**Background**

We supply axis packages to a large maker of packaging and assembly machines, and our prices are reopened every year. We need an industrial servo motor that indexes and positions one rotary axis, fed by a drive in a separate cabinet. It is a mid-priced product: cost matters, but a failed motor stops a whole line. We expect to buy 8,000 a year.

**Goals**

- 8.25 Nm continuous at stall, 20.3 Nm peak, 4,000 rpm.
- At least 5.5 Nm continuous at 4,000 rpm.
- Rotor inertia under 0.0005 kg m², for fast indexing.
- Absolute position kept without power over at least 3,500 turns; 1,024 sine/cosine periods a turn.
- 20,000 hours at full speed with 800 N radial in the middle of the shaft extension and 180 N axial.
- Balance grade G2.5 with a half key.
- Encoder and cable receptacles replaceable without cutting a lead.

**Constraints**

- Supply: 460 V three-phase drive, at most 8 A rms continuous and 25 A rms peak.
- Mounting: IEC 60072 FF130 flange, 110 j6 pilot, four M8 screws on a 130 mm circle, fitted from the motor's side.
- Shaft end: 24 j6 × 50 mm, 8 × 7 mm key, M8 centre thread.
- Cables: existing M23 plugs, 9-position power and 17-position feedback. Each exit must aim forward, outward or rearward.
- Space, with the receptacles at any setting and without plugs: 135 mm wide, 175 mm high, 220 mm behind the mounting face.
- Mass: at most 8.5 kg.
- Surroundings: indoor dust, IP50, air up to 40 °C, no fan; transport down to -25 °C. Leave room for an optional shaft seal.
- The drive must get a signal before the winding overheats, and the frame must be earthed.
- No holding brake is needed.

## Design

**What the axis asks**

1. **Shaft load sizes the front end.** The 800 N acts 25 mm ahead of the mounting face. With bearing centres 19.5 and 131 mm behind it, the front bearing carries 800 × 156 / 111.5 = 1,119 N and the rear 319 N.

2. **Direct drive.** The motor must give 8.25 and 20.3 Nm at the shaft itself. A reducer would allow a smaller motor, but adds play and would need more than 4,000 rpm from it.

**A slim rotor for fast indexing**

3. **Long and thin, not short and wide.** Torque goes with diameter² × length, inertia with diameter⁴ × length. The rotor is 51.6 mm across its band and the core 76.2 mm long. Half that length would double the inertia. As sized, sleeves and shaft give ½ × 0.86 kg × 0.022² = 0.00021 kg m², magnets 0.24 × 0.0238² = 0.00014, and end rings, bearings and shaft ends about 0.00007: 0.00042 in all. At the magnets' surface, stall torque is 8.25 / 0.0255 = 323 N, or 26 kPa, moderate for sintered magnets.

4. **Eight poles, twelve slots, one coil a tooth.** A distributed winding has end turns that cross each other and cost length and copper. Tooth coils can be needle wound: 192 turns of 0.53 mm wire, four coils in parallel a phase. Cogging repeats every 360 / 24 = 15°, so three magnet rows set 5° apart cancel its main part.

5. **Current and voltage.** I estimate 7.2 A rms at stall and 22 A at peak. Warm back-EMF is then 8.25 / 7.2 / √3 × 419 rad/s = 277 V between lines, which leaves the 460 V drive room to control current.

6. **Magnets held three ways.** Each weighs 10 g and pulls 0.010 × 0.0238 × 419² = 42 N outward at full speed. Glue and a 0.3 mm aramid-epoxy band hold it radially, ribs on the sleeve sideways, and end rings lengthwise. The band clears the teeth by 0.7 mm.

**Bearings and shaft**

7. **A 6305 in front.** At about 22.5 kN rating, life is (22,500 / 1,119)³ × 10⁶ / (60 × 4,000) = 34,000 h. With the 180 N axial load and 80 N of rear spring, the equivalent load is 0.56 × 1,119 + 2.1 × 260 = 1,173 N and the life 29,000 h. A 6205 at 14 kN gives about 7,000 h and fails the brief. The outer ring sits between a lip and a circlip, so the front end fixes the rotor. A 6203 at the rear floats under an 80 N wave spring and takes up the shaft's growth.

8. **C45 shaft.** The greatest bending is at the front bearing: 800 N × 44.5 mm on 25 mm gives 23 MPa. The output key sees 20.3 / 0.012 = 1,690 N, about 21 MPa on its side. Both are low for this steel: even tripled by the undercut's notch, 23 MPa is far under the 250 or so it bears in rotating bending.

**A frame that passes four M8 screws and gets the heat out**

9. **Extruded housing between two shields.** A one-piece die-cast pot would need draft: 1.5° over 127.8 mm is 3.3 mm of wall a side, to be turned away again. A 6063-T6 extrusion is straight, conducts well and brings its screw ports along. Its corners are notched for the mounting screws. A 12 mm notch radius leaves 4.6 mm of wall at the core and 8.4 mm to the screw's axis, enough for an M8 washer.

10. **Core shrunk in.** Glue would put a layer in the heat's way. The interference is 0.2 mm; a rigid core would put an average of 0.2 / 104 × 69,000 = 133 MPa into the wall, under its yield of 170 or more, but only at mid-tolerance and 20 °C. At 125 °C the aluminium outgrows the core by about 0.125 mm and 0.075 stays. A dowel clocks the core on its way in.

11. **Insulation and joints.** PPSU liners and wedges and PPS end caps keep the copper off the core. The 24 coil ends go into one ring-shaped board; a hand-laced star would mean 192,000 separate wire ends a year. Three 150 °C switches in series, one a phase, give the drive its signal.

**Encoder and cable exits**

12. **Encoder behind the rear bearing**, away from the shaft load and under its own cover. It is a bought 4,096-turn unit on a taper. A spring plate stops its body turning but follows run-out.

13. **Two swivelling M23 receptacles** side by side on the rear shield, 42 mm apart. Fixed ones would need a version for each cable direction. Three 1.5 mm² phase leads and eight encoder wires plug in; two more wires carry the switches, and an earth lead ends on bare metal of the shield under a toothed washer.

**Making 8,000 a year**

- Front flange, rear shield, cover: A380 die castings with draft and cored heavy places; seats, joints, faces and holes are machined. The shield needs one slide for its connector wells. Every flange's pilot is gauged.
- Housing: extruded, sawn, bored in one chucking, tapped, painted.
- Laminations: 0.35 mm M270-35A from a progressive die, 217 a motor.
- Shaft: turned, milled, ground between centres.
- Rotor sleeves and balance rings: pressed and sintered, so profiles run straight through; bores ground.
- Liners and wedges: drawn profiles cut to length. End caps: moulded. Connection board: FR4, etched.
- Torque plate: stamped. Switch boots and lead grommet: moulded silicone.
- Bought: bearings, encoder, receptacles, magnets, wire, switches, headers and plugs, seals, keys and screws.

**Assembly and service**

1. Bond the laminations; fit liners and end caps; wind; slide in wedges; solder on the board; varnish and test.
2. Press in the dowel, heat the housing to 180 °C and drop in the core.
3. Screw on the rear shield with its grommets, wave spring and O-rings.
4. Fit rings, keys and sleeves to the shaft; glue and band the magnets; balance, then magnetise.
5. Press on the rear bearing, then the flange with its bearing and circlip.
6. Feed in the rotor on a mandrel and two studs, which keep the magnets off the teeth. Tighten eight M5 screws.
7. Fit the earth lug and wired receptacles, then plug in.
8. Fit the encoder, set zero, close the cover and press in the output key.

For service, four screws free the cover and give access to encoder and plugs. Each receptacle comes off with its plugs through its well.

**Check against the brief**

- Stall, peak and full-speed torque, and drive current: to be tested. I estimate 122 to 136 °C in the winding, so a heat run in 40 °C air without a fan comes first.
- Inertia: met, 0.00042 of 0.0005 kg m².
- Position: met, 4,096 turns for 3,500, and the 1,024 periods asked.
- Bearing life: met by load, 29,000 h for 20,000 in front with radial and axial load together, and longer for the 6203, which carries 319 N; grease life in the hot motor is to be worked out from the heat run's bearing temperatures and tested.
- Balance: to be tested on every rotor, with a half key; G2.5 allows 1.7 kg × 6 µm = 10 g mm.
- Replaceable encoder and receptacles: met; leads end in plugs or a screwed lug, and the largest plug, 17 × 7 mm, passes the 20 mm well.
- Flange: met, bolt pattern and pilot. The pilot's limits are j6, -0.009 to +0.013. The closest band the lathe holds is 0.001 wider and reaches -0.010, so every pilot is gauged and any below -0.009 scrapped; that costs a gauging step and some flanges.
- Shaft end: met, diameter, length, key and thread. The bearing step is level with the mounting face; 2 mm ahead of it, a hub would have only 48 mm. The optional shaft seal's seat ends 7 mm behind that face, so past the step's 0.5 mm chamfer the seal has 6.5 mm of track on the 25 mm diameter; a seat ending at 5 mm would leave 4.5 mm. That keeps 2 mm of metal ahead of the circlip's groove, which the 180 N and the spring's 80 N load with 260 / (π × 64 × 2) = 0.6 MPa.
- Cables: met, M23 with 9 and 17 positions. The exits turn 180° outward; inward each meets a forward-facing neighbour after 33°.
- Space: met, at most 121 wide, 155.4 high and 196 mm deep over the swinging receptacles, of 135, 175 and 220.
- Mass: met, 7.3 of 8.5 kg.
- IP50: to be tested. Joints have O-rings, and the front bearing its own seals. The optional shaft seal has a 64 mm seat.
- Transport at -25 °C: open, because of the core's fit below; to be tested once that is settled.
- Overheating signal and earth: both provided; the trip point and the earth path from shield to housing and flange are to be tested.
- Cost: not costed; due before release.

Weak spots: tolerances let the core's fit range from 0.13 to 0.27 mm. At the loose end barely 0.01 mm is left at 125 °C; I estimate it still holds 49 Nm, to be tested. At the tight end the wall may yield slightly once in the cold: at -25 °C the fit grows to 0.32 mm, or 212 MPa on a rigid core. Unless a stress sum with the real core and the notches stays under 170, the core's ±0.05 mm must be narrowed to ±0.015 and the mean fit cut to 0.165 mm: that keeps the loose end as it is and gives about 167 MPa in the cold on a rigid core. Beyond the rear spring's 80 N, a rearward push on the shaft is held only by the front bearing's press fit. Of the 180 N that leaves 100; at its loosest, 0.0055 mm, the fit holds about 12 MPa × π × 25 × 14 × 0.1 = 1,300 N.

design.py (build123d, millimetres) builds the pieces and their assembly, and ends with product, the parts list, where each made piece names the folder of its shop programs. Its other words: bodies: what moves as one, the first standing still; joins: how the copies of a body hold; joints: a tree, each at 0 in the pose drawn; holds_by: the pair that keeps a setting, or hand, or load; flexible: thin and springy; stops: copies that meet at the end of a range; cables: drawn only; order: each copy with the way it comes from, and how far; show: about six seconds of the product at work; stands: false if it is held, hung or bolted down; mounted: what a wall, door or bench holds; in_place: wound, tied or threaded where it sits; yearly: how many are made in a year; spec: the ratings, loads, sizes and flows of such a product; drives: what moves each axis; tools: tool points with their payload; tolerances: datums, sizes and fits that matter, by piece. Part 1 of 2:

FILE: design.py
"""Brushless AC servo motor: 130 mm bolt circle, 76.2 mm stack, 8.25 Nm, 4000 rpm, 460 V.

Pieces on the motor's axis have z along the shaft, toward its free end, and y toward the connectors.
Sizes named ..._AT are depths behind the mounting face.
"""

from math import cos, radians, sin, tan

from build123d import *


# Outside
FRAME = 113.7
AXIS_HEIGHT = FRAME / 2
LENGTH = 179  # mounting face to the back of the cover
BOLT_CIRCLE, BOLT_HOLE = 130, 10  # IEC 60072 FF130
PILOT_D, PILOT_H = 110, 2.7  # IEC 60072 FF130, j6
TIE_CIRCLE, TIE_ANGLE = 120, 30  # screws of both shields, either side of each centre line
TIE_D, TIE_HOLE, TIE_CORE, TIE_LENGTH, TIE_THREAD = 5, 5.5, 4.2, 16, 13

# Die castings
STOCK = 0.6
DRAFT, CORE_DRAFT = 1.5, 2
CAST_FILLET, LEAST_FILLET = 1, 0.6
LEAD_IN = 0.5
SPIGOT_PLAY = 0.04

# O-rings, squeezed by a fifth
CORD, GLAND_DEPTH, GLAND_W, GLAND_FROM_FACE = 2, 1.6, 2.65, 1.4
BASE_CORD, BASE_GLAND_DEPTH, BASE_GLAND_W = 1.5, 1.2, 2.1
# A greased O-ring in each bearing seat keeps the outer ring from creeping in the warm aluminium
CREEP_CORD, CREEP_GLAND_DEPTH, CREEP_GLAND_W = 1.5, 1.3, 2.15

# Small screws: thread and core hole
SMALL_THREAD, SMALL_CORE, EARTH_THREAD, EARTH_CORE = 3, 2.5, 4, 3.3
PLATE_SCREW_L, EARTH_SCREW_L, COVER_SCREW_D, COVER_SCREW_L = 6, 8, 3.5, 13

# Screw heads by thread: diameter, height, key, crown
CAP_HEADS = {3: (5.5, 3, 2.5, 0.3), 4: (7, 4, 3, 0.4), 5: (8.5, 5, 4, 0.6)}  # ISO 4762
BUTTON_HEADS = {3: (5.7, 1.65, 2, 1.4), 4: (7.6, 2.2, 2.5, 1.9)}  # ISO 7380

# Front flange
FLANGE_T, FLANGE_CORNER, FLANGE_R, FLANGE_DRAFT = 12.2, 4, 4, 3
RECESS_D, RECESS_DEPTH = 95, 21
HUB_D, HUB_H, HUB_FOOT_D, LEDGE_AT = 72, 2, 79, 3.5
SEAL_SEAT_D, SEAL_SEAT_AT = 64, 7  # leaves the optional seal 6.5 of track behind the shaft's step
RIB_W, RIB_AT, RIB_CIRCLE, RIB_PAD_D = 20, 1.5, 83.8, 76
EJECTOR_D, EJECTOR_CIRCLE, EJECTOR_PITCH, EJECTOR_DEPTH = 5.5, 85, 10, 0.2
POCKET_R, POCKET_DEPTH, POCKET_SLOPE = 5, 7, 48
RELIEF_D, RELIEF_W, RELIEF_FLARE, RELIEF_FLOOR = 101.6, 10.5, 38, 0.8
FLANGE_WALL = 3.5
FLANGE_SPIGOT_H = 6.5
LIP_D, LIP_T = 54.5, 3  # behind the bearing
RIB_CORE_W, RIB_CORE_T = 13, 9.5  # ribs are hollow from behind
EAR_CORE_CIRCLE, EAR_CORE_W, EAR_CORE_T = 110.4, 17, 3.6  # so are the roots of the ears
PIN_CORE_D, SIDE_CORE, SIDE_CORE_W = 3.2, (16.3, 52.8), 6.5  # and the sides next to each screw

# Bearings: bore, outside, width
FRONT_BORE, FRONT_OD, FRONT_W, FRONT_AT = 25, 62, 17, 11  # 6305-2RS
FRONT_INNER_D, FRONT_OUTER_ID, FRONT_BALL_D = 36.6, 52.6, 11.5
REAR_BORE, REAR_OD, REAR_W, REAR_AT = 17, 40, 12, 125  # 6203-2Z
REAR_INNER_D, REAR_OUTER_ID, REAR_BALL_D = 24.5, 32.7, 6.7
SEAL_T, SEAL_SUNK = 1.2, 0.4
CLIP_T, CLIP_GROOVE_D, CLIP_GROOVE_W, CLIP_ANGLE = 2, 65, 2.15, 67  # DIN 472 62 x 2
CLIP_AT = FRONT_AT - CLIP_T  # the groove's front wall; the clip is picked by thickness to leave the bearing no end play
CLIP_W, CLIP_OFFSET, CLIP_GAP_ANGLE, EYE_CIRCLE, EYE_ANGLE, EYE_L, EYE_W, EYE_HOLE = 4.3, 1.2, 17, 54, 23, 7.3, 6.4, 2.5
SPRING_OD, SPRING_ID, SPRING_T, SPRING_ROOM, SPRING_PRELOAD = 39, 33, 0.46, 2, 0.2

# Housing
HOUSING_END_AT = 140
HOUSING_L = HOUSING_END_AT - FLANGE_T
FLAT_W, FLAT_R = 73, 3
NOTCH_R = 12  # its root carries the shrink fit and clears an M8 washer
FRONT_REGISTER_D, FRONT_REGISTER_L = 105, 14
STATOR_SEAT_D, REAR_REGISTER_D, EXTRUDED_BORE = 104, 103, 102

# Stator: 12 slots, 8 poles
STACK_AT, STACK_L = 43, 76.2
STACK_MIDDLE_AT, STACK_END_AT = STACK_AT + STACK_L / 2, STACK_AT + STACK_L
LAMINATIONS, LAMINATION_T = 217, 0.35
SHRINK_FIT = 0.2  # the housing goes on at 180 C, and is still 0.075 tight at 125 C
PIN_D, PIN_L, PIN_HOLE, PIN_AT, NOTCH_W, NOTCH_DEPTH = 4, 6, 3.98, 48, 4.2, 1.5  # dowel in the underside that clocks the core on its way in
STATOR_BORE, TEETH, TOOTH_W = 53, 12, 7.5
TOOTH_ANGLE = 360 / TEETH
SLOT_IN, SLOT_MOUTH, SLOT_R = 28, 2.5, 0.8  # measured along a tooth
SLOT_FLOOR, FLOOR_ARC = 47.4, 18  # radius and angle of the round floor
PEG_CIRCLE, PEG_HOLE, PEG_L, PEGS = 98.6, 2, 2.5, 3
PEG_PLAY = 0.4  # takes up the scatter of the moulded cap's shrinkage against the punched core
PEG_D = PEG_HOLE - PEG_PLAY
LINER_T, LINER_LIP, LINER_OVERHANG = 0.5, 2.45, 2.5
WEDGE_T, WEDGE_LAP, WEDGE_OVERHANG, WEDGE_PLAY, WEDGE_R = 1, 1.6, 5, 0.1, 0.3  # its laps leave 3.2 of creepage from wire to core
CAP_D, CAP_T, CAP_H, CAP_WALL, CAP_DRAFT = 101, 2, 12.2, 1.9, 0.5
CHEEK_W, CHEEK_T, CHEEK_H, CHEEK_RIB_W, SADDLE_R = 11.6, 1.3, 7.5, 2, 1.5
SADDLE_H = LINER_OVERHANG + SADDLE_R
WIRE_D, TURNS, NEEDLE_GAP = 0.53, 192, 2  # 0.6 over the enamel, laid by a needle of 1.5; the copper fills half of the coil's room
COIL_PHASES = "UWV"  # tooth after tooth, anticlockwise from the free end: the sequence U, V, W turns the shaft clockwise (IEC 60034-8)
COIL_IN, COIL_OUT = SLOT_IN + LINER_T + WEDGE_T + WEDGE_PLAY, SLOT_FLOOR - LINER_T - 0.15
TAIL_D, TAIL_OUT, TAIL_PITCH, TAIL_PROUD = 0.65, 43.5, 6.6, 0.8  # the wire's ends, stripped and tinned

# Thermal switches, one on a coil of each phase, each shut in by a boot and the board
SWITCH_L, SWITCH_W, SWITCH_T, SWITCH_OUT, SWITCH_ANGLES = 8, 5, 2.4, 33.5, (300, 330, 0)
SWITCH_PIN_D, SWITCH_PIN_PITCH = 0.5, 5
BOOT_T, BOOT_GRIP, BOOT_SQUEEZE = 0.8, 0.2, 0.2

# Connection board; its two headers reach through the rear shield into the encoder's room
BOARD_OD, BOARD_ID, BOARD_T = 98, 56, 1.6
BOARD_AT = STACK_END_AT + CAP_H
TAIL_HOLE, PHASE_HOLE, SIGNAL_HOLE = 1, 2, 0.8
HEADER_H, HEADER_SOCKET, HEADER_KEY, PLUG_PROUD = 13, 8, 1.2, 5
PHASE_CIRCLE, PHASE_ANGLE, PHASE_PITCH = 70, 165, 6
PHASE_PIN_D, PHASE_PIN_REACH, PHASE_PIN_PROUD, CONTACT_D = 1.7, 6, 0.4, 3.2
HEADER_L, HEADER_W, HEADER_R, HEADER_WALL = 19, 9, 1.5, 1.2
SENSOR_CIRCLE, SENSOR_ANGLE, SENSOR_PITCH, SENSOR_HEADER_D, SENSOR_PLUG_D = 66, 345, 2.5, 6, 4.6

# Shaft and rotor
SHAFT_D, SHAFT_L, SHAFT_CHAMFER = 24, 50, 0.5  # IEC 60072, 24 j6, ending 50 from the mounting face
SHOULDER_H = 0  # the step to the bearing seat is level with the mounting face, so a hub has the full length
END_THREAD, END_THREAD_L, END_CORE, END_DRILL_L, END_CONE_D = 8, 19, 6.8, 25, 9.5  # DIN 332 centre, M8
KEY_W, KEY_H, KEY_L, KEYWAY_DEPTH, KEYWAY_L, KEY_ANGLE = 8, 7, 30, 4, 40, -16  # DIN 6885 B
ROTOR_KEY_W, ROTOR_KEY_L, ROTOR_KEYWAY_DEPTH = 5, 56, 3  # DIN 6885 A, two, opposite each other for balance
COLLAR_D, SLEEVE_SEAT_D, REAR_COLLAR_D, SHAFT_END_AT = 32, 28, 22, 142
BEARING_FIT, SEAT_FIT, SLEEVE_FIT, KEY_FIT = 0.01, 0.02, 0.03, 0.03  # interference on the diameter or width
KEYWAY_W, ROTOR_KEYWAY_W, FRONT_SEAT_D = KEY_W - KEY_FIT, ROTOR_KEY_W - KEY_FIT, FRONT_OD - SEAT_FIT  # P9, P9 and N7
UNDERCUT_W, UNDERCUT_DEPTH = 1.5, 0.2  # at the shoulders of the ground seats
TAPER_D, TAPER_L, TAPER = 9.25, 10, 1 / 10  # encoder seat
CENTRE_THREAD, CENTRE_THREAD_L, CENTRE_CORE, CENTRE_DRILL_L = 4, 20, 3.3, 24
POLES, ROWS, SKEW, MAGNET_T, MAGNET_ARC, MAGNET_L, GLUE = 8, 3, 5, 3.5, 37, 25.2, 0.05
SLEEVE_D, SLEEVE_L, SLEEVE_KEYWAY_W, SLEEVE_KEYWAY_TO = 44, STACK_L / ROWS, 5.1, 16.3  # one sleeve a row
SLEEVE_RIB_W, SLEEVE_RIB_H = 2.9, 1.2  # between the magnets
BALANCE_D, BALANCE_T = 48, 4
ROTOR_D = SLEEVE_D + 2 * MAGNET_T
BAND_T = 0.3

# Rear shield; z = 0 is its joint with the housing
SHIELD_L, SHIELD_PLATE_T, SHIELD_SPIGOT_H, SHIELD_SPIGOT_ID = 31, 5, 6, 95
TUB_D, TUB_BORE, TUB_BORE_L = 100, 92, 6
WEB_T, REAR_HUB_D, REAR_HUB_H, SHAFT_HOLE = 4, 48, 15, 19
WEB_FACE = HOUSING_END_AT - REAR_AT - REAR_W - SPRING_ROOM
BOSS_D, BOSS_TOP = 8, -6
PLATE_CIRCLE, PLATE_ANGLE = 62, 30  # torque plate screws
EARTH_CIRCLE, EARTH_ANGLE = 74, 82
WINDOW_GAP, WINDOW_DRAFT, SENSOR_HOLE = 1.7, 5, 10  # round the headers
GROMMET_RIM, GROMMET_HEAD, GROMMET_SQUEEZE, GROMMET_BARB, GROMMET_BARB_W = 1.3, 1.5, 0.3, 0.8, 10
POWER_LEAD_D, SIGNAL_LEAD_D = 2.6, 1  # 1.5 and 0.14 mm2
LUG_T, LUG_OFFSET, LUG_BARREL_D, LUG_BARREL_L = 0.8, 6.5, 4, 7  # earth lug
WASHER_D, WASHER_HOLE, LOCK_WASHER_T, WASHER_TEETH = 8, 4.3, 0.5, 8  # DIN 6797 A
BLOCK_H, WELL_D, WELL_DEPTH = 26, 21.5, 28  # under the connectors
BLOCK_CORE_Y, BLOCK_CORE_W, BLOCK_CORE_T = 51.2, 14.4, 6  # pocket between the wells
CORNER_CORES = ((32.4, 44.8, PIN_CORE_D, 7), (31, 52, 5, 2.2))  # x, y, diameter, depth from the joint face
LUG_CIRCLE, LUG_R, LUG_PILOT, LUG_PILOT_L = 101, 4.3, 3.2, 12  # cover screws, ST3.5 in a light-metal casting

# Rear cover; z = 0 is its joint with the shield
COVER_AT = HOUSING_END_AT + SHIELD_L
COVER_H = LENGTH - COVER_AT
COVER_RIM_T, COVER_WALL, COVER_PILOT_H, COVER_ID, DOME_D, COVER_HOLE = 3, 2.5, 5.5, 83, 91, 3.9
PRY_W, PRY_DEPTH, PRY_CIRCLE = 7, 1.5, 94  # two notches in the joint face for a lever

# Encoder and its torque plate
ENCODER_D, ENCODER_L, ENCODER_SHAFT_D, ENCODER_SCREW_CIRCLE, ENCODER_PAD_H = 50, 21, 12, 36, 1
PLATE_T, PLATE_HUB, PLATE_ID, PLATE_EAR_W, PLATE_HOLE = 0.4, 20, 14, 7, 3.4
LEAF_SPAN, LEAF_W, BRACE_H = 44, 1, 5
PLATE_AT = HOUSING_END_AT - BOSS_TOP
CENTRE_SCREW_AT, CENTRE_SCREW_L = 164, 40
ENCODER_PAD_D, ENCODER_THREAD_L, ENCODER_HOLE, ENCODER_COUNTERBORE = 7, 7, 4.2, 7.6
SOCKET_X, SOCKET_TOP, SOCKET_W, SOCKET_T, PLUG_H, PLUG_FIT, PLUG_KEY_X = 18, 26, 11, 7, 4, 0.06, 1.5

# M23 x 1 right-angle receptacles; z = 0 is their seat, the mouth points to -y
CONNECTOR_PITCH, SWIVEL_AT = 42, 156
BASE_W, BASE_H, BASE_EAR_T, BASE_SCREW_PITCH, BASE_CONE = 28, 12, 4, 22.6, 25
BASE_SCREW_L, BASE_THREAD_L, BASE_DRILL_L = 10, 7, 8.5
BASE_SEAL_ID, SWIVEL_D, SWIVEL_BORE = 22, 21, 18
SWIVEL, SWIVEL_INWARD, STOP_ARC = 180, 33, 270  # outward to its own stop, inward until it meets its neighbour
ELBOW_D, NECK_D, ELBOW_AXIS, ELBOW_TOP, RIDGE_W, RIDGE_R, ELBOW_REACH = 26, 25.4, 27.3, 41.7, 8, 6, 23
MOUTH_REACH, MOUTH_D, MOUTH_BORE, THREAD_D, BARREL_SPIGOT = 38, 21.6, 19.6, 23, 5
THREAD_FROM, THREAD_TO, LOCK_SLOTS, LOCK_SLOT_W, LOCK_SLOT_L = 2.7, 11.5, 4, 4, 9
BASE_HOLE, SPARE_HOLE, ELBOW_BEVEL_AT = 3.2, 1.8, 5
INSERT_D, INSERT_FACE, INSERT_BACK, PIN_TIP, PIN_END = 17, 11, 20, 3, 24
POWER_PIN_D, POWER_CIRCLE, SIGNAL_PIN_D, SIGNAL_CIRCLES = 2, 12.4, 1, (12.6, 6.4)
STOP_CIRCLE, STOP_D, STOP_H = 23.2, 1.4, 1.2

# Limits, under and over the size as drawn
SHAFT_LIMITS = [-0.004, 0.009]  # IEC 60072, j6
PILOT_LIMITS = [-0.009, 0.013]  # IEC 60072, j6; the lathe's band is 0.001 wider, so every pilot is gauged
CORE_LIMITS = [-0.05, 0.05]
BALANCE_LIMITS = [-0.011, 0.002]  # K6: the stainless ring grows more than the shaft, and stays tight on the hot rotor


def polar(radius, angle):
    return radius * cos(radians(angle)), radius * sin(radians(angle))


def turned(point, angle):
    (x, y), (c, s) = point, polar(1, angle)
    return x * c - y * s, x * s + y * c


def lean(height, angle=DRAFT):
    """How far a drafted wall moves over its height."""
    return height * tan(radians(angle))


def corners_at(sketch, points):
    return [v for v in sketch.vertices() if any(abs(v.X - x) + abs(v.Y - y) < 0.01 for x, y in points)]


def rounded_outline(corners):
    """A closed outline of (x, y, radius) corners."""
    with BuildSketch() as outline:
        Polygon(*[(x, y) for x, y, _ in corners], align=None)
        for radius in sorted({r for _, _, r in corners if r}):
            fillet(corners_at(outline, [(x, y) for x, y, r in corners if r == radius]), radius)
    return outline.sketch


def half_section(points, rounded=(), radius=CAST_FILLET, eased=()):
    """A closed outline of (r, z) points, ready to revolve about z; eased corners get the least radius of a die."""
    with BuildSketch(Plane.XZ) as section:
        with BuildLine():
            Polyline(*points, close=True)
        make_face()
        if rounded:
            fillet(corners_at(section, [points[k] for k in rounded]), radius)
        if eased:
            fillet(corners_at(section, [points[k] for k in eased]), LEAST_FILLET)
    return section.sketch


def drilled(diameter, depth, face=0, way=-1):
    """The (r, z) outline of a blind hole with its drill point."""
    return [(0, face), (diameter / 2, face), (diameter / 2, face + way * depth), (0, face + way * (depth + 0.18 * diameter))]


def spigot_cut(diameter, height, face, way, reach):
    """What the lathe takes from round a spigot: joint face, O-ring groove and lead-in."""
    r, z = (diameter - SPIGOT_PLAY) / 2, lambda h: face + way * h
    floor, near, far = diameter / 2 - GLAND_DEPTH, GLAND_FROM_FACE, GLAND_FROM_FACE + GLAND_W
    return [(FRAME, face), (r, face), (r, z(near)), (floor, z(near)), (floor, z(far)), (r, z(far)), (r, z(height - LEAD_IN)),
            (r - LEAD_IN, z(height)), (reach, z(height)), (reach, z(height + 2 * STOCK)), (FRAME, z(height + 2 * STOCK))]


def creep_gland(bearing_od, middle):
    """The groove for the O-ring round a bearing's outer ring."""
    return Pos(0, 0, middle - CREEP_GLAND_W / 2) * ring(bearing_od + 2 * CREEP_GLAND_DEPTH, bearing_od - 1, CREEP_GLAND_W)


BOLTS = [polar(BOLT_CIRCLE / 2, 45 + 90 * k) for k in range(4)]
TIE_ANGLES = [90 * k + side * TIE_ANGLE for k in range(4) for side in (-1, 1)]
TIES = [polar(TIE_CIRCLE / 2, a) for a in TIE_ANGLES]
REAR_TIES = [(x, y) for x, y in TIES if abs(x) > abs(y)]
LUGS = [polar(LUG_CIRCLE / 2, 45 + 90 * k) for k in range(4)]
PLATE_BOSSES = [polar(PLATE_CIRCLE / 2, PLATE_ANGLE + a) for a in (0, 180)]
EARTH_BOSS = polar(EARTH_CIRCLE / 2, EARTH_ANGLE)
WELLS = [(side * CONNECTOR_PITCH / 2, HOUSING_END_AT - SWIVEL_AT) for side in (-1, 1)]
BASE_SCREWS = [(i * BASE_SCREW_PITCH / 2, j * BASE_SCREW_PITCH / 2) for i in (-1, 1) for j in (-1, 1)]
POWER_PINS = [polar(POWER_CIRCLE / 2, 180 - 60 * k) for k in range(4)]
POWER_SPARES = [(0, 0), (0, -3.4), (-3.3, -5.8), (3.3, -5.8), (0, -7)]
SIGNAL_PLACES = ([polar(SIGNAL_CIRCLES[0] / 2, (5 - k) * 360 / 11 - 90) for k in range(11)]
                 + [polar(SIGNAL_CIRCLES[1] / 2, 90 - 72 * k) for k in range(5)] + [(0, 0)])
SIGNAL_PINS = [SIGNAL_PLACES[n - 1] for n in (1, 2, 3, 4, 5, 6, 11, 12, 13, 14)]
PHASE_PLACE, SENSOR_PLACE = polar(PHASE_CIRCLE / 2, PHASE_ANGLE), polar(SENSOR_CIRCLE / 2, SENSOR_ANGLE)
PHASE_PINS = [turned((PHASE_CIRCLE / 2, k * PHASE_PITCH), PHASE_ANGLE) for k in (-1, 0, 1)]
SENSOR_PINS = [polar((SENSOR_CIRCLE + k * SENSOR_PITCH) / 2, SENSOR_ANGLE) for k in (-1, 1)]


# ---------------------------------------------------------------- front flange

def screw_pockets():
    """Open pockets for the eight screw heads, at the top of the cast pilot."""
    x, y = polar(TIE_CIRCLE / 2, 90 - TIE_ANGLE)
    wedge, beyond = 90 - POCKET_SLOPE, AXIS_HEIGHT + 1.5
    apex = (x + POCKET_R, y - POCKET_R / tan(radians(wedge / 2)))
    ear = (x + POCKET_R, AXIS_HEIGHT - 1.5)
    with BuildSketch() as pocket:
        with BuildLine():
            Polyline(apex, ear, (ear[0] + 3.5, beyond), (apex[0] - lean(beyond - apex[1], wedge), beyond), close=True)
        make_face()
        fillet(corners_at(pocket, [apex]), POCKET_R)
        fillet(corners_at(pocket, [ear]), 1.5)
        mirror(about=Plane.YZ)
    with BuildSketch(Plane.XY.offset(PILOT_H + STOCK)) as pockets:
        with PolarLocations(0, 4):
            add(pocket.sketch)
    return pockets.sketch


def pilot_reliefs():
    """The pilot is cut back beside each screw head."""
    start, depth = RELIEF_D / 2 - 1, 7
    with BuildSketch() as relief:
        with BuildLine():
            Polyline((start, -RELIEF_W / 2), (start + depth, -RELIEF_W / 2 - lean(depth, RELIEF_FLARE)),
                     (start + depth, RELIEF_W / 2 + lean(depth, RELIEF_FLARE)), (start, RELIEF_W / 2), close=True)
        make_face()
        Circle(RELIEF_D / 2, mode=Mode.SUBTRACT)
        fillet(relief.vertices().group_by(Axis.X)[0], 2)
    with BuildSketch(Plane.XY.offset(PILOT_H + STOCK)) as reliefs:
        with Locations(*[Rot(0, 0, a) for a in TIE_ANGLES]):
            add(relief.sketch)
    return reliefs.sketch


def blind_core(across, along, depth):
    """A drafted pocket that hollows a heavy place of a casting from behind."""
    with BuildPart() as core:
        with BuildSketch():
            if across == along:
                Circle(across / 2)
            else:
                RectangleRounded(across, along, min(2, 0.45 * across, 0.45 * along))
        extrude(amount=depth)
        draft(core.faces().filter_by(Plane.XY, reverse=True), Plane.XY, CORE_DRAFT)
        fillet(core.edges().group_by(Axis.Z)[-1], 0.8 * CAST_FILLET)
    return core.part


def flange_casting():
    parting, top, hub_top = -FLANGE_T - STOCK, PILOT_H + STOCK, HUB_H + STOCK
    floor, back = -RECESS_DEPTH, -RECESS_DEPTH - FLANGE_WALL
    seat, lip, spigot_end = -FRONT_AT - FRONT_W + STOCK, -FRONT_AT - FRONT_W - LIP_T, parting - FLANGE_SPIGOT_H
    step, pilot, spigot = -SEAL_SEAT_AT + STOCK, PILOT_D / 2 + STOCK, FRONT_REGISTER_D / 2 + STOCK
    wall, hub = RECESS_D / 2 - lean(top - floor, CORE_DRAFT), FRONT_OD / 2 + 4.5
    mouth, bore = SEAL_SEAT_D / 2 - STOCK, FRONT_OD / 2 - STOCK / 2
    section = [
        (mouth, hub_top), (HUB_D / 2, hub_top), (HUB_D / 2 + lean(hub_top + LEDGE_AT, 5), -LEDGE_AT), (HUB_FOOT_D / 2, -LEDGE_AT),
        (HUB_FOOT_D / 2 + lean(RECESS_DEPTH - LEDGE_AT, CORE_DRAFT), floor), (wall, floor), (RECESS_D / 2, top),
        (pilot - lean(PILOT_H, 3), top), (pilot, STOCK), (pilot, parting), (spigot, parting),
        (spigot - lean(FLANGE_SPIGOT_H, CORE_DRAFT), spigot_end + STOCK), (wall + FLANGE_WALL + 0.3, spigot_end + STOCK), (wall + FLANGE_WALL, back),
        (hub + lean(back - lip, 3), back), (hub, lip), (LIP_D / 2 + lean(seat - lip, 5), lip), (LIP_D / 2, seat),
        (bore - lean(step - seat, CORE_DRAFT), seat), (bore, step), (mouth - lean(hub_top - step, CORE_DRAFT), step)]
    with BuildPart() as casting:
        with BuildSketch(Plane.XY.offset(parting)) as square:
            Rectangle(FRAME, FRAME)
            chamfer(square.vertices(), FLANGE_CORNER)
            fillet(square.vertices(), FLANGE_R)
        extrude(amount=STOCK - parting, taper=FLANGE_DRAFT)
        Cylinder(PILOT_D / 2, FRAME, mode=Mode.SUBTRACT)
        revolve(half_section(section, rounded=(2, 4, 5, 13, 14, 15), eased=(12, 18)), Axis.Z)
        # ribs, hollow from behind, each with a pad at the hub and two ejector marks
        with BuildSketch(Plane.XY.offset(floor)):
            with PolarLocations(RIB_CIRCLE / 2 - 0.5, 4, 45):
                Rectangle(15, RIB_W + 2 * lean(RECESS_DEPTH - RIB_AT, CORE_DRAFT))
        extrude(amount=RECESS_DEPTH - RIB_AT, taper=CORE_DRAFT)
        fillet(casting.edges(Select.NEW).filter_by(lambda e: e.center().Z < -RIB_AT - 0.1), 0.8 * CAST_FILLET)
        with BuildSketch(Plane.XY.offset(-RIB_AT)):
            with PolarLocations(HUB_D / 2, 4, 45):
                Rectangle(HUB_D - SEAL_SEAT_D - 1, RIB_W - 0.4)
            Circle(RIB_PAD_D / 2 + lean(hub_top + RIB_AT, 5), mode=Mode.INTERSECT)
        extrude(amount=hub_top + RIB_AT, taper=5)
        with PolarLocations(RIB_CIRCLE / 2, 4, 45), Locations((0, 0, back)):
            add(blind_core(RIB_CORE_T, RIB_CORE_W, RECESS_DEPTH - RIB_AT), mode=Mode.SUBTRACT)
        with BuildSketch(Plane.XY.offset(-RIB_AT)):
            with PolarLocations(EJECTOR_CIRCLE / 2, 4, 45), GridLocations(0, EJECTOR_PITCH, 1, 2):
                Circle(EJECTOR_D / 2)
        extrude(amount=-EJECTOR_DEPTH, taper=10, mode=Mode.SUBTRACT)
        extrude(pilot_reliefs(), amount=top - RELIEF_FLOOR, dir=(0, 0, -1), taper=8, mode=Mode.SUBTRACT)
        extrude(screw_pockets(), amount=top + POCKET_DEPTH, dir=(0, 0, -1), taper=CORE_DRAFT, mode=Mode.SUBTRACT)
        with PolarLocations(EAR_CORE_CIRCLE / 2, 4, 45), Locations((0, 0, parting)):
            add(blind_core(EAR_CORE_T, EAR_CORE_W, FLANGE_T - FLANGE_WALL), mode=Mode.SUBTRACT)
        with PolarLocations(0, 4), Locations(*[(side * SIDE_CORE[0], SIDE_CORE[1], parting) for side in (-1, 1)]):
            add(blind_core(SIDE_CORE_W, PIN_CORE_D, FLANGE_T - FLANGE_WALL), mode=Mode.SUBTRACT)
        # cored leads for the mounting holes
        with BuildSketch(Plane.XY.offset(STOCK)):
            with Locations(*BOLTS):
                Circle(BOLT_HOLE / 2 - STOCK / 2)
        extrude(amount=parting - STOCK, taper=3, mode=Mode.SUBTRACT)
    return casting.part


def make_front_flange():
    seat, pilot, mouth, bore = -FRONT_AT - FRONT_W, PILOT_D / 2, SEAL_SEAT_D / 2, FRONT_SEAT_D / 2
    groove, between, above = -CLIP_AT, (HUB_D + RECESS_D) / 4, PILOT_H + 2 * STOCK
    front = [(0, above), (FRAME, above), (FRAME, 0), (pilot, 0), (pilot, PILOT_H - LEAD_IN), (pilot - LEAD_IN, PILOT_H),
             (between, PILOT_H), (between, HUB_H), (mouth + LEAD_IN, HUB_H), (mouth, HUB_H - LEAD_IN), (mouth, -SEAL_SEAT_AT),
             (bore + LEAD_IN, -SEAL_SEAT_AT), (bore, -SEAL_SEAT_AT - LEAD_IN), (bore, groove), (CLIP_GROOVE_D / 2, groove),
             (CLIP_GROOVE_D / 2, groove - CLIP_GROOVE_W), (bore, groove - CLIP_GROOVE_W), (bore, seat), (0, seat)]
    with BuildPart() as flange:
        add(flange_casting())
        revolve(half_section(front), Axis.Z, mode=Mode.SUBTRACT)
        add(creep_gland(FRONT_OD, -FRONT_AT - FRONT_W / 2), mode=Mode.SUBTRACT)
        rear = spigot_cut(FRONT_REGISTER_D, FLANGE_SPIGOT_H, -FLANGE_T, -1, FRONT_REGISTER_D / 2 - 2 * LEAD_IN)
        revolve(half_section(rear), Axis.Z, mode=Mode.SUBTRACT)
        with Locations(*BOLTS):
            Hole(BOLT_HOLE / 2)
        with Locations(*[(x, y, -FLANGE_T) for x, y in TIES]):
            Hole(TIE_HOLE / 2, FLANGE_T / 2)
    return flange.part


# ---------------------------------------------------------------- housing

def housing_corners():
    """The extrusion's outline as (x, y, radius): a square with a notch behind each mounting bolt."""
    quarter = [(AXIS_HEIGHT, FLAT_W / 2, FLAT_R), (FLAT_W / 2, FLAT_W / 2, NOTCH_R), (FLAT_W / 2, AXIS_HEIGHT, FLAT_R)]
    return [(x * c - y * s, x * s + y * c, r) for c, s in ((1, 0), (0, 1), (-1, 0), (0, -1)) for x, y, r in quarter]


def housing_outline():
    return rounded_outline(housing_corners())


def housing_bore():
    """The bore's (r, z) from the front: register, stator seat, shoulder, rear register."""
    front, seat, rear, shoulder = FRONT_REGISTER_D / 2, STATOR_SEAT_D / 2, REAR_REGISTER_D / 2, FLANGE_T - STACK_END_AT
    return [(front + LEAD_IN, 0), (front, -2 * LEAD_IN), (front, -FRONT_REGISTER_L), (seat, -FRONT_REGISTER_L - 4 * LEAD_IN),
            (seat, shoulder), (rear, shoulder), (rear, 2 * LEAD_IN - HOUSING_L), (rear + LEAD_IN, -HOUSING_L)]


def make_housing():
    with BuildPart() as housing:
        extrude(housing_outline(), amount=-HOUSING_L)
        revolve(half_section([(0, 0), *housing_bore(), (0, -HOUSING_L)]), Axis.Z, mode=Mode.SUBTRACT)
        # extruded screw ports, tapped M5
        with Locations(*TIES):
            Hole(TIE_CORE / 2)
            Hole(TIE_D / 2, TIE_THREAD)
        with Locations(*[(x, y, -HOUSING_L) for x, y in REAR_TIES]):
            Hole(TIE_D / 2, TIE_THREAD)
        with Locations(Plane.XZ.offset(AXIS_HEIGHT)), Locations((0, FLANGE_T - PIN_AT)):
            Hole(PIN_HOLE / 2, PIN_L)
    return housing.part


# ---------------------------------------------------------------- rear shield and cover

def lugged_drum(radius, depth, angle):
    """A drafted drum behind the parting, with the four lugs of the cover screws."""
    parting = Plane.XY.offset(STOCK)
    with BuildPart() as drum:
        with BuildSketch(parting) as outline:
            Circle(radius)
            with Locations(*LUGS):
                Circle(LUG_R)
            fillet([v for v in outline.vertices() if abs(v.X) > 20 < abs(v.Y) and abs(Vector(v).length - radius) < 0.01], 1.5)
        extrude(amount=-depth)
        draft(drum.faces().filter_by(GeomType.CYLINDER), parting, -angle)
    return drum.part


def well_cores():
    """The two tapered wells under the connectors."""
    with BuildPart() as wells:
        with BuildSketch(Plane.XZ.offset(-AXIS_HEIGHT - 2)):
            with Locations(*WELLS):
                Circle(WELL_D / 2)
        extrude(amount=WELL_DEPTH, taper=DRAFT)
    return wells.part


def lead_window(gap):
    """The power header's outline in its place, so much larger all round."""
    with BuildSketch() as window:
        with Locations(Location(PHASE_PLACE, PHASE_ANGLE)):
            RectangleRounded(HEADER_W + 2 * gap, HEADER_L + 2 * gap, HEADER_R + gap)
    return window.sketch


def tub_core():
    """The room round the encoder."""
    floor, back, r = WEB_FACE - WEB_T, -SHIELD_L - STOCK, TUB_BORE / 2 - STOCK / 2
    with BuildPart() as room:
        revolve(half_section([(0, floor), (r - lean(floor - back, 1.8), floor), (r, back), (0, back)], rounded=(1,)), Axis.Z)
    return room.part


def shield_casting():
    back, floor, depth = -SHIELD_L - STOCK, WEB_FACE - WEB_T, SHIELD_L + 2 * STOCK
    spigot_top, hub_top, bore = SHIELD_SPIGOT_H + STOCK, REAR_HUB_H + STOCK, REAR_OD / 2 - STOCK
    spigot, inner = REAR_REGISTER_D / 2 + STOCK, SHIELD_SPIGOT_ID / 2
    front = [(0, STOCK), (spigot, STOCK), (spigot - lean(SHIELD_SPIGOT_H, CORE_DRAFT), spigot_top), (inner + lean(SHIELD_SPIGOT_H, 4), spigot_top),
             (inner, WEB_FACE), (REAR_HUB_D / 2 + lean(REAR_HUB_H, CORE_DRAFT), WEB_FACE), (REAR_HUB_D / 2, hub_top),
             (bore + STOCK / 2, hub_top), (bore + STOCK / 2 - lean(REAR_HUB_H, 2.5), WEB_FACE + STOCK), (0, WEB_FACE + STOCK)]
    with BuildPart() as casting:
        with BuildSketch(Plane.XY.offset(STOCK)):
            add(housing_outline())
        extrude(amount=-SHIELD_PLATE_T - STOCK, taper=CORE_DRAFT)
        # tub with its lugs, and the block that carries the connectors
        add(lugged_drum(TUB_D / 2 + lean(depth, 1), depth, 1))
        with BuildSketch(Plane.XY.offset(STOCK)):
            with Locations((0, AXIS_HEIGHT + 1.5 * STOCK)):
                RectangleRounded(FLAT_W + 0.2, BLOCK_H, CAST_FILLET, align=(Align.CENTER, Align.MAX))
        extrude(amount=-depth, taper=1)
        revolve(half_section(front, rounded=(4, 5), eased=(8,)), Axis.Z)
        add(tub_core(), mode=Mode.SUBTRACT)
        add(well_cores(), mode=Mode.SUBTRACT)
        with Locations(Location((0, BLOCK_CORE_Y, back - STOCK), 90)):
            add(blind_core(BLOCK_CORE_T, BLOCK_CORE_W, SHIELD_L + STOCK - 1.2), mode=Mode.SUBTRACT)
        for x, y, diameter, length in CORNER_CORES:
            with Locations(*[Location((side * x, y, STOCK), (180, 0, 0)) for side in (-1, 1)]):
                add(blind_core(diameter, diameter, length), mode=Mode.SUBTRACT)
        # bosses for the torque plate and the earth lug
        with BuildSketch(Plane.XY.offset(floor)):
            with Locations(*PLATE_BOSSES, EARTH_BOSS):
                Circle(BOSS_D / 2 + 0.3)
        extrude(amount=BOSS_TOP - STOCK - floor, taper=5)
        # openings for the shaft and the two headers
        with BuildSketch(Plane.XY.offset(WEB_FACE + STOCK)):
            Circle(SHAFT_HOLE / 2 + 0.3)
            add(lead_window(WINDOW_GAP))
            with Locations(SENSOR_PLACE):
                Circle(SENSOR_HOLE / 2)
        extrude(amount=-WEB_T - STOCK, taper=WINDOW_DRAFT, mode=Mode.SUBTRACT)
    return casting.part


def make_rear_shield():
    bore, tub, back, above = (REAR_OD + SPIGOT_PLAY / 2) / 2, TUB_BORE / 2, -SHIELD_L, REAR_HUB_H + 2 * STOCK
    hub = [(0, above), (REAR_HUB_D, above), (REAR_HUB_D, REAR_HUB_H), (bore + LEAD_IN, REAR_HUB_H), (bore, REAR_HUB_H - LEAD_IN), (bore, WEB_FACE), (0, WEB_FACE)]
    rear = [(0, back + TUB_BORE_L + 1), (tub - 1, back + TUB_BORE_L + 1), (tub, back + TUB_BORE_L), (tub, back + 2 * LEAD_IN), (tub + LEAD_IN, back),
            (FRAME, back), (FRAME, back - 2 * STOCK), (0, back - 2 * STOCK)]
    with BuildPart() as shield:
        add(shield_casting())
        revolve(half_section(spigot_cut(REAR_REGISTER_D, SHIELD_SPIGOT_H, 0, 1, SHIELD_SPIGOT_ID / 2 - 2)), Axis.Z, mode=Mode.SUBTRACT)
        revolve(half_section(hub), Axis.Z, mode=Mode.SUBTRACT)
        add(creep_gland(REAR_OD, HOUSING_END_AT - REAR_AT - REAR_W / 2), mode=Mode.SUBTRACT)
        revolve(half_section(rear), Axis.Z, mode=Mode.SUBTRACT)
        split(bisect_by=Plane.XZ.offset(-AXIS_HEIGHT), keep=Keep.TOP)
        with Locations(*[(x, y, BOSS_TOP) for x, y in (*PLATE_BOSSES, EARTH_BOSS)]):
            Cylinder(BOSS_D / 2 + 1, 2 * STOCK, align=(Align.CENTER, Align.CENTER, Align.MAX), mode=Mode.SUBTRACT)
        with Locations(*REAR_TIES):
            Hole(TIE_HOLE / 2, 2 * SHIELD_PLATE_T)
        with Locations(*PLATE_BOSSES):
            Hole(SMALL_THREAD / 2, 2 * WEB_T)
        with Locations(EARTH_BOSS):
            Hole(EARTH_THREAD / 2, 2 * WEB_T)
        with Locations(*[(x, y, back) for x, y in LUGS]):
            Hole(LUG_PILOT / 2, LUG_PILOT_L)
        with Locations(Plane.XZ.offset(-AXIS_HEIGHT)), Locations(*WELLS), Locations(*BASE_SCREWS):
            Hole(SMALL_THREAD / 2, BASE_THREAD_L)
            Hole(SMALL_CORE / 2, BASE_DRILL_L)
    return shield.part


def pry_notches():
    with BuildPart() as notches:
        with BuildSketch(Plane.XY.offset(STOCK)):
            with PolarLocations(PRY_CIRCLE / 2, 2):
                RectangleRounded(PRY_W, PRY_W, 1.5, align=(Align.MIN, Align.CENTER))
        extrude(amount=-STOCK - PRY_DEPTH, taper=8)
    return notches.part


def cover_casting():
    top, pilot, dome, inner, floor = COVER_PILOT_H + STOCK, TUB_BORE / 2 + STOCK, DOME_D / 2, COVER_ID / 2, COVER_WALL - COVER_H
    with BuildPart() as casting:
        add(lugged_drum(TUB_D / 2, COVER_RIM_T + STOCK, 3))
        revolve(half_section([(0, top), (pilot - lean(COVER_PILOT_H, 3), top), (pilot, STOCK), (dome + 2, STOCK), (dome + 2, -COVER_RIM_T), (dome, -COVER_RIM_T),
                              (dome - lean(COVER_H - COVER_RIM_T, 15), -COVER_H), (0, -COVER_H)], rounded=(5, 6), radius=1.8, eased=(2,)), Axis.Z)
        revolve(half_section([(0, top), (inner + lean(top - floor, 4), top), (inner, floor), (0, floor)], rounded=(2,), radius=1.5), Axis.Z, mode=Mode.SUBTRACT)
        add(pry_notches(), mode=Mode.SUBTRACT)
    return casting.part


def make_rear_cover():
    with BuildPart() as cover:
        add(cover_casting())
        revolve(half_section(spigot_cut(TUB_BORE, COVER_PILOT_H, 0, 1, COVER_ID / 2 - 2)), Axis.Z, mode=Mode.SUBTRACT)
        with Locations(*LUGS):
            Hole(COVER_HOLE / 2)
    return cover.part


# ---------------------------------------------------------------- stator

def from_tooth(along, across):
    """A point of the slot about the x axis, measured from the centre line of the tooth above it."""
    return turned((along, -across), TOOTH_ANGLE / 2)


def slot_side(inset):
    """A slot's corners as (x, y, radius), so far inside its wall: behind the tooth's tip, at its root, and the crown of the floor."""
    across, floor, (c, s) = TOOTH_W / 2 + inset, SLOT_FLOOR - inset, polar(1, (TOOTH_ANGLE - FLOOR_ARC) / 2)
    return [(*from_tooth(SLOT_IN + inset, across), SLOT_R - inset), (*from_tooth((floor - across * s) / c, across), SLOT_R - inset),
            (floor / cos(radians(FLOOR_ARC / 2)), 0, floor)]


def both_sides(side):
    """Corners that end on the x axis, followed by their mirror images."""
    return side + [(x, -y, r) for x, y, r in side[-2::-1]]


def slot_outline():
    c, s = polar(1, TOOTH_ANGLE / 2)
    tip = (SLOT_IN * s - SLOT_MOUTH / 2) / c
    return both_sides([(STATOR_BORE / 2 - 2, SLOT_MOUTH / 2, 0), (*from_tooth(SLOT_IN, tip), 0.3), *slot_side(0)])


def notch_outline():
    floor, beyond = NOTCH_DEPTH - STATOR_SEAT_D / 2, -STATOR_SEAT_D / 2 - 0.5
    return [(-NOTCH_W / 2, beyond, 0), (NOTCH_W / 2, beyond, 0), (NOTCH_W / 2, floor, 0.3), (-NOTCH_W / 2, floor, 0.3)]


def make_lamination():
    with BuildPart() as lamination:
        with BuildSketch():
            Circle((STATOR_SEAT_D + SHRINK_FIT) / 2)
            Circle(STATOR_BORE / 2, mode=Mode.SUBTRACT)
            with PolarLocations(0, TEETH, TOOTH_ANGLE / 2):
                add(rounded_outline(slot_outline()), mode=Mode.SUBTRACT)
            with PolarLocations(PEG_CIRCLE / 2, PEGS):
                Circle(PEG_HOLE / 2, mode=Mode.SUBTRACT)
            add(rounded_outline(notch_outline()), mode=Mode.SUBTRACT)
        extrude(amount=LAMINATION_T)
    return lamination.part


def make_slot_liner():
    outer, inner = (both_sides([(*from_tooth(SLOT_IN + inset, TOOTH_W / 2 + LINER_LIP), 0), *slot_side(inset)]) for inset in (0, LINER_T))
    with BuildPart() as liner:
        extrude(rounded_outline(outer + inner[::-1]), amount=STACK_L / 2 + LINER_OVERHANG, both=True)
    return liner.part


def make_slot_wedge():
    """A tee that slides in after winding: its head laps both lips of the liner and shuts the slot, its web parts the two phases."""
    c, s = polar(1, TOOTH_ANGLE / 2)
    under, over, tip = SLOT_IN + LINER_T, SLOT_IN + LINER_T + WEDGE_T, TOOTH_W / 2 + LINER_LIP - WEDGE_LAP
    side = [(SLOT_FLOOR - LINER_T - WEDGE_PLAY, WEDGE_T / 2, WEDGE_R), ((over - s * WEDGE_T / 2) / c, WEDGE_T / 2, WEDGE_R),
            (*from_tooth(over, tip), WEDGE_R), (*from_tooth(under, tip), WEDGE_R), (under / c, 0, WEDGE_R)]
    with BuildPart() as wedge:
        extrude(rounded_outline(both_sides(side)), amount=STACK_L / 2 + WEDGE_OVERHANG, both=True)
    return wedge.part


def make_end_cap():
    """Carries the end turns: a ring, a wall, and a saddle with a cheek over each tooth. The cheek's rib keeps the turns out of the wedge's way."""
    cheek = SLOT_IN - CHEEK_T / 2
    with BuildPart() as tooth:
        with BuildSketch():
            with Locations((cheek, 0)):
                Rectangle(SLOT_FLOOR + CAP_WALL / 2 - cheek, TOOTH_W, align=(Align.MIN, Align.CENTER))
        extrude(amount=SADDLE_H, taper=CAP_DRAFT)
        fillet(tooth.edges().filter_by(Axis.X).group_by(Axis.Z)[-1], SADDLE_R)
        with BuildSketch():
            with Locations((cheek, 0)):
                RectangleRounded(CHEEK_T, CHEEK_W, 0.4)
                Rectangle(COIL_IN - cheek, CHEEK_RIB_W, align=(Align.MIN, Align.CENTER))
        extrude(amount=CHEEK_H, taper=CAP_DRAFT)
    inside, outside, slope = SLOT_FLOOR, SLOT_FLOOR + CAP_WALL, lean(CAP_H, CAP_DRAFT)
    with BuildPart() as cap:
        revolve(half_section([(inside, 0), (CAP_D / 2, 0), (CAP_D / 2 - lean(CAP_T, 1), CAP_T), (outside, CAP_T), (outside - slope, CAP_H), (inside + slope, CAP_H)],
                             eased=(3,)), Axis.Z)
        with PolarLocations(0, TEETH):
            add(tooth.part)
        with BuildSketch():
            with PolarLocations(PEG_CIRCLE / 2, PEGS):
                Circle(PEG_D / 2)
        extrude(amount=-PEG_L, taper=1)
        chamfer(cap.edges().group_by(Axis.Z)[0], 0.3)
    return cap.part


def coil_build(along):
    """How thick the turns lie on the tooth's side, leaving the winding needle its gap."""
    return lean(along, TOOTH_ANGLE / 2) - NEEDLE_GAP / 2 - TOOTH_W / 2 - LINER_T


SWITCH_AT = STACK_END_AT + SADDLE_H + coil_build(SWITCH_OUT)
SWITCH_SLOPE = Rot(0, TOOTH_ANGLE / 2, 0)
SWITCH_PINS = [(SWITCH_OUT - (BOOT_T + SWITCH_T) * sin(radians(TOOTH_ANGLE / 2)), k * SWITCH_PIN_PITCH / 2) for k in (-1, 1)]


def make_coil():
    width, length, build = TOOTH_W + 2 * LINER_T, STACK_L + 2 * SADDLE_H, coil_build(SLOT_FLOOR)
    with BuildPart() as coil:
        with BuildSketch(Plane.YZ.offset(SLOT_FLOOR)):
            RectangleRounded(width + 2 * build, length + 2 * build, SADDLE_R + build)
        extrude(amount=COIL_IN - SLOT_FLOOR, taper=TOOTH_ANGLE / 2)
        with BuildSketch(Plane.YZ):
            RectangleRounded(width, length, SADDLE_R)
        extrude(amount=SLOT_FLOOR, mode=Mode.SUBTRACT)
        Cylinder(COIL_OUT, 2 * length, rotation=(0, 0, 180), mode=Mode.INTERSECT)
        with BuildSketch(Plane.XY.offset(-length / 2 - 1)):
            with Locations((TAIL_OUT, 0)), GridLocations(0, TAIL_PITCH, 1, 2):
                Circle(TAIL_D / 2)
        extrude(amount=SADDLE_H + 1 - CAP_H - BOARD_T - TAIL_PROUD)
    return coil.part


def make_connection_board():
    with BuildPart() as board:
        with BuildSketch():
            Circle(BOARD_OD / 2)
            Circle(BOARD_ID / 2, mode=Mode.SUBTRACT)
            with PolarLocations(TAIL_OUT, TEETH), GridLocations(0, TAIL_PITCH, 1, 2):
                Circle(TAIL_HOLE / 2, mode=Mode.SUBTRACT)
            with Locations(*PHASE_PINS):
                Circle(PHASE_HOLE / 2, mode=Mode.SUBTRACT)
            with Locations(*SENSOR_PINS, *[turned(pin, a) for a in SWITCH_ANGLES for pin in SWITCH_PINS]):
                Circle(SIGNAL_HOLE / 2, mode=Mode.SUBTRACT)
        extrude(amount=BOARD_T)
    return board.part


def make_stator_pin():
    with BuildPart() as pin:
        with BuildSketch():
            Circle(PIN_D / 2)
        extrude(amount=PIN_L)
        chamfer(pin.edges().filter_by(GeomType.CIRCLE), PIN_D / 10)
    return pin.part


def make_thermal_switch():
    """z = 0 is the end turn under it, whose slope the case follows; the pins stand straight to the board."""
    with BuildPart() as switch:
        with BuildSketch(Plane(SWITCH_SLOPE).offset(-BOOT_T)):
            RectangleRounded(SWITCH_W, SWITCH_L, 1)
        extrude(amount=-SWITCH_T)
        with BuildSketch(Plane.XY.offset(SWITCH_AT - BOARD_AT - BOARD_T - TAIL_PROUD)):
            with Locations(*[(x - SWITCH_OUT, y) for x, y in SWITCH_PINS]):
                Circle(SWITCH_PIN_D / 2)
        extrude(amount=BOARD_AT + BOARD_T + TAIL_PROUD - SWITCH_AT - SWITCH_T)
    return switch.part


def make_switch_boot():
    """A cup between switch and winding: 0.8 of solid insulation, 6 of creepage. The board shuts its slanted rim and presses it on the end turn."""
    rim = Plane(SWITCH_SLOPE.inverse()).offset(SWITCH_AT - BOARD_AT - BOOT_SQUEEZE)
    with BuildPart() as boot:
        with BuildSketch():
            RectangleRounded(SWITCH_W + 2 * BOOT_T, SWITCH_L + 2 * BOOT_T, 1 + BOOT_T)
        extrude(amount=-SWITCH_L)
        with BuildSketch(Plane.XY.offset(-BOOT_T)):
            RectangleRounded(SWITCH_W - BOOT_GRIP, SWITCH_L - BOOT_GRIP, 1 - BOOT_GRIP / 2)
        extrude(amount=-SWITCH_L, mode=Mode.SUBTRACT)
        split(bisect_by=rim, keep=Keep.TOP)
    return boot.part


# ---------------------------------------------------------------- rotor

def shaft_steps():
    """Each step of the shaft from its free end: diameter, front z, rear z."""
    diameters = (SHAFT_D, FRONT_BORE + BEARING_FIT, COLLAR_D, SLEEVE_SEAT_D + SLEEVE_FIT, REAR_COLLAR_D, REAR_BORE + BEARING_FIT)
    ends = (SHAFT_L, SHOULDER_H, -FRONT_AT - FRONT_W, BALANCE_T - STACK_AT, -STACK_END_AT - BALANCE_T, -REAR_AT, -SHAFT_END_AT)
    return list(zip(diameters, ends, ends[1:]))

def shaft_outline():
    """(r, z) along the shaft; each step has a lead-in on the side from which it is fitted."""
    points, c = [], SHAFT_CHAMFER
    for k, (d, front, rear) in enumerate(shaft_steps()):
        if k in (0, 2):
            points.append((d / 2 - c, front))
        points.append((d / 2, front - c if k <= 2 else front))
        points += [(d / 2, rear + c), (d / 2 - c, rear)] if k >= 2 else [(d / 2, rear)]
    return points


# Keyways: width, radius of the floor, front z, rear z
OUTPUT_KEYWAY = (KEYWAY_W, SHAFT_D / 2 - KEYWAY_DEPTH, SHAFT_L + KEY_W, SHAFT_L - KEYWAY_L)
ROTOR_KEYWAY = (ROTOR_KEYWAY_W, SLEEVE_SEAT_D / 2 - ROTOR_KEYWAY_DEPTH, ROTOR_KEY_L / 2 - STACK_MIDDLE_AT, -ROTOR_KEY_L / 2 - STACK_MIDDLE_AT)


def make_shaft():
    end = -SHAFT_END_AT
    with BuildPart() as shaft:
        revolve(half_section([(0, SHAFT_L), *shaft_outline(), (0, end)]), Axis.Z)
        for diameter, z in ((FRONT_BORE + BEARING_FIT, -FRONT_AT - FRONT_W), (SLEEVE_SEAT_D + SLEEVE_FIT, BALANCE_T - STACK_AT - UNDERCUT_W),
                            (REAR_BORE + BEARING_FIT, -REAR_AT - UNDERCUT_W)):
            with Locations((0, 0, z)):
                add(ring(diameter + 1, diameter - 2 * UNDERCUT_DEPTH, UNDERCUT_W), mode=Mode.SUBTRACT)
        # tapped centre in the free end
        revolve(half_section(drilled(END_CORE, END_DRILL_L, SHAFT_L)), Axis.Z, mode=Mode.SUBTRACT)
        with Locations((0, 0, SHAFT_L)):
            CounterSinkHole(END_THREAD / 2, END_CONE_D / 2, END_THREAD_L, 60)
        # encoder taper and its draw thread
        revolve(half_section(drilled(CENTRE_CORE, CENTRE_DRILL_L, end, 1)), Axis.Z, mode=Mode.SUBTRACT)
        revolve(half_section([(0, end), (TAPER_D / 2, end), ((TAPER_D - TAPER * TAPER_L) / 2, end + TAPER_L), (CENTRE_THREAD / 2, end + TAPER_L),
                              (CENTRE_THREAD / 2, end + CENTRE_THREAD_L), (0, end + CENTRE_THREAD_L)]), Axis.Z, mode=Mode.SUBTRACT)
        for side, (width, floor, front, rear) in ((1, OUTPUT_KEYWAY), (1, ROTOR_KEYWAY), (-1, ROTOR_KEYWAY)):
            with BuildSketch(Plane.XZ.offset(-side * floor)):
                with Locations((0, (front + rear) / 2)):
                    SlotOverall(front - rear, width, rotation=90)
            extrude(amount=-side * KEY_H, mode=Mode.SUBTRACT)
    return shaft.part


def make_key():
    with BuildPart() as key:
        Box(KEY_W, KEY_H, KEY_L, align=(Align.CENTER, Align.MIN, Align.CENTER))
        chamfer(key.edges(), 0.3)
    return key.part


def make_rotor_key():
    with BuildPart() as key:
        with BuildSketch(Plane.XZ):
            SlotOverall(ROTOR_KEY_L, ROTOR_KEY_W, rotation=90)
        extrude(amount=-ROTOR_KEY_W)
        chamfer(key.edges().group_by(Axis.Y)[0] + key.edges().group_by(Axis.Y)[-1], 0.3)
    return key.part


def sleeve_outline():
    """Eight seats between ribs, which hold the magnets at their pitch and take their torque."""
    with BuildSketch() as outline:
        Circle(SLEEVE_D / 2)
        with PolarLocations(SLEEVE_D / 2, POLES, 180 / POLES):
            RectangleRounded(2 * SLEEVE_RIB_H, SLEEVE_RIB_W, 0.5)
    return outline.sketch


def sleeve_keyways():
    """One pair lies under poles, for the middle row; the other is off by the skew, and the last sleeve is turned over."""
    with BuildSketch() as keyways:
        for angle in (0, 90 + SKEW):
            RectangleRounded(2 * SLEEVE_KEYWAY_TO, SLEEVE_KEYWAY_W, 0.3, rotation=angle)
    return keyways.sketch


def eased_bore(length):
    """The seat on the shaft, with a lead-in at each end."""
    r, z = SLEEVE_SEAT_D / 2, length / 2
    return half_section([(0, z), (r + LEAD_IN, z), (r, z - LEAD_IN), (r, LEAD_IN - z), (r + LEAD_IN, -z), (0, -z)])


def make_rotor_sleeve():
    with BuildPart() as sleeve:
        extrude(sleeve_outline(), amount=SLEEVE_L / 2, both=True)
        revolve(eased_bore(SLEEVE_L), Axis.Z, mode=Mode.SUBTRACT)
        extrude(sleeve_keyways(), amount=SLEEVE_L, both=True, mode=Mode.SUBTRACT)
    return sleeve.part


def make_balance_ring():
    """Non-magnetic end stop of the magnets, and the plane in which the rotor is drilled to balance."""
    with BuildPart() as balance:
        Cylinder(BALANCE_D / 2, BALANCE_T)
        revolve(eased_bore(BALANCE_T), Axis.Z, mode=Mode.SUBTRACT)
    return balance.part


def make_magnet():
    with BuildPart() as magnet:
        with BuildSketch(Plane.XZ):
            with Locations((SLEEVE_D / 2 + GLUE, 0)):
                Rectangle(MAGNET_T - GLUE, MAGNET_L, align=(Align.MIN, Align.CENTER))
        revolve(axis=Axis.Z, revolution_arc=MAGNET_ARC)
    return magnet.part


def make_rotor_band():
    with BuildPart() as band:
        with BuildSketch():
            Circle(ROTOR_D / 2 + BAND_T)
            Circle(ROTOR_D / 2, mode=Mode.SUBTRACT)
        extrude(amount=-STACK_L)
    return band.part


# ---------------------------------------------------------------- bearings and springs

def ring(outside, bore, height, edge=0):
    with BuildPart() as part:
        with BuildSketch():
            Circle(outside / 2)
            Circle(bore / 2, mode=Mode.SUBTRACT)
        extrude(amount=height)
        if edge:
            chamfer(part.edges().filter_by(GeomType.CIRCLE), edge)
    return part.part


def inner_ring(bore, outside, outer_bore, width, ball, edge):
    with BuildPart() as inner:
        add(ring(outside, bore, width))
        chamfer(inner.edges().filter_by(GeomType.CIRCLE).group_by(SortBy.RADIUS)[0], edge)
        with Locations((0, 0, width / 2)):
            Torus((outside + outer_bore) / 4, ball / 2 + 0.04, mode=Mode.SUBTRACT)
    return inner.part


def outer_ring(outside, bore, inner_outside, width, ball, edge):
    with BuildPart() as outer:
        add(ring(outside, bore, width))
        chamfer(outer.edges().filter_by(GeomType.CIRCLE).group_by(SortBy.RADIUS)[-1], edge)
        with Locations((0, 0, width / 2)):
            Torus((bore + inner_outside) / 4, ball / 2)
    return outer.part


def make_front_inner_ring():
    return inner_ring(FRONT_BORE, FRONT_INNER_D, FRONT_OUTER_ID, FRONT_W, FRONT_BALL_D, 1.3)


def make_front_outer_ring():
    return outer_ring(FRONT_OD, FRONT_OUTER_ID, FRONT_INNER_D, FRONT_W, FRONT_BALL_D, 1)


def make_bearing_seal():
    return ring(FRONT_OUTER_ID, FRONT_INNER_D + 0.1, SEAL_T)


def make_rear_inner_ring():
    return inner_ring(REAR_BORE, REAR_INNER_D, REAR_OUTER_ID, REAR_W, REAR_BALL_D, 0.6)


def make_rear_outer_ring():
    with BuildPart() as outer:
        add(outer_ring(REAR_OD, REAR_OUTER_ID, REAR_INNER_D, REAR_W, REAR_BALL_D, 0.6))
        with Locations((0, 0, SEAL_SUNK), (0, 0, REAR_W - 2 * SEAL_SUNK)):
            add(ring(REAR_OUTER_ID, REAR_INNER_D + 0.3, SEAL_SUNK))  # shields
    return outer.part


def make_circlip():
    with BuildPart() as clip:
        with BuildSketch():
            Circle(CLIP_GROOVE_D / 2)
            with Locations((CLIP_OFFSET, 0)):
                Circle(CLIP_GROOVE_D / 2 - CLIP_W, mode=Mode.SUBTRACT)
            with Locations(Rot(0, 0, EYE_ANGLE), Rot(0, 0, -EYE_ANGLE)), Locations((EYE_CIRCLE / 2 + 1, 0)):
                RectangleRounded(EYE_L, EYE_W, EYE_HOLE)
            Polygon((0, 0), polar(FRONT_OD, -CLIP_GAP_ANGLE), polar(FRONT_OD, CLIP_GAP_ANGLE), align=None, mode=Mode.SUBTRACT)
            with Locations(polar(EYE_CIRCLE / 2, EYE_ANGLE), polar(EYE_CIRCLE / 2, -EYE_ANGLE)):
                Circle(EYE_HOLE / 2, mode=Mode.SUBTRACT)
        extrude(amount=CLIP_T)
    return clip.part


def make_wave_spring():
    rise = SPRING_ROOM + SPRING_PRELOAD - SPRING_T
    wave = lambda d: Edge.make_spline([Vector(*polar(d / 2, a), rise * (1 + cos(radians(3 * a))) / 2) for a in range(0, 360, 10)], periodic=True)
    with BuildPart() as spring:
        add(Solid.extrude(Face.make_surface_from_curves(wave(SPRING_ID), wave(SPRING_OD)), (0, 0, SPRING_T)))
    return spring.part


def o_ring(bore, cord=CORD):
    with BuildPart() as seal:
        Torus((bore + cord) / 2, cord / 2)
    return seal.part


# ---------------------------------------------------------------- encoder

def plate_outline():
    """A frame of four thin leaves as (x, y, radius), with the shield's ears on x and the encoder's pads on y."""
    side, end, ear, half = (LEAF_SPAN + LEAF_W) / 2, (ENCODER_SCREW_CIRCLE + LEAF_W) / 2, (PLATE_CIRCLE + PLATE_EAR_W) / 2, PLATE_EAR_W / 2
    quarter = [(ear, half, 3), (side, half, 1), (side, end, 1), (half, end, 1), (half, ENCODER_SCREW_CIRCLE / 2 + half, 1.5)]
    upper = quarter + [(-x, y, r) for x, y, r in quarter[::-1]]
    return upper + [(-x, -y, r) for x, y, r in upper]
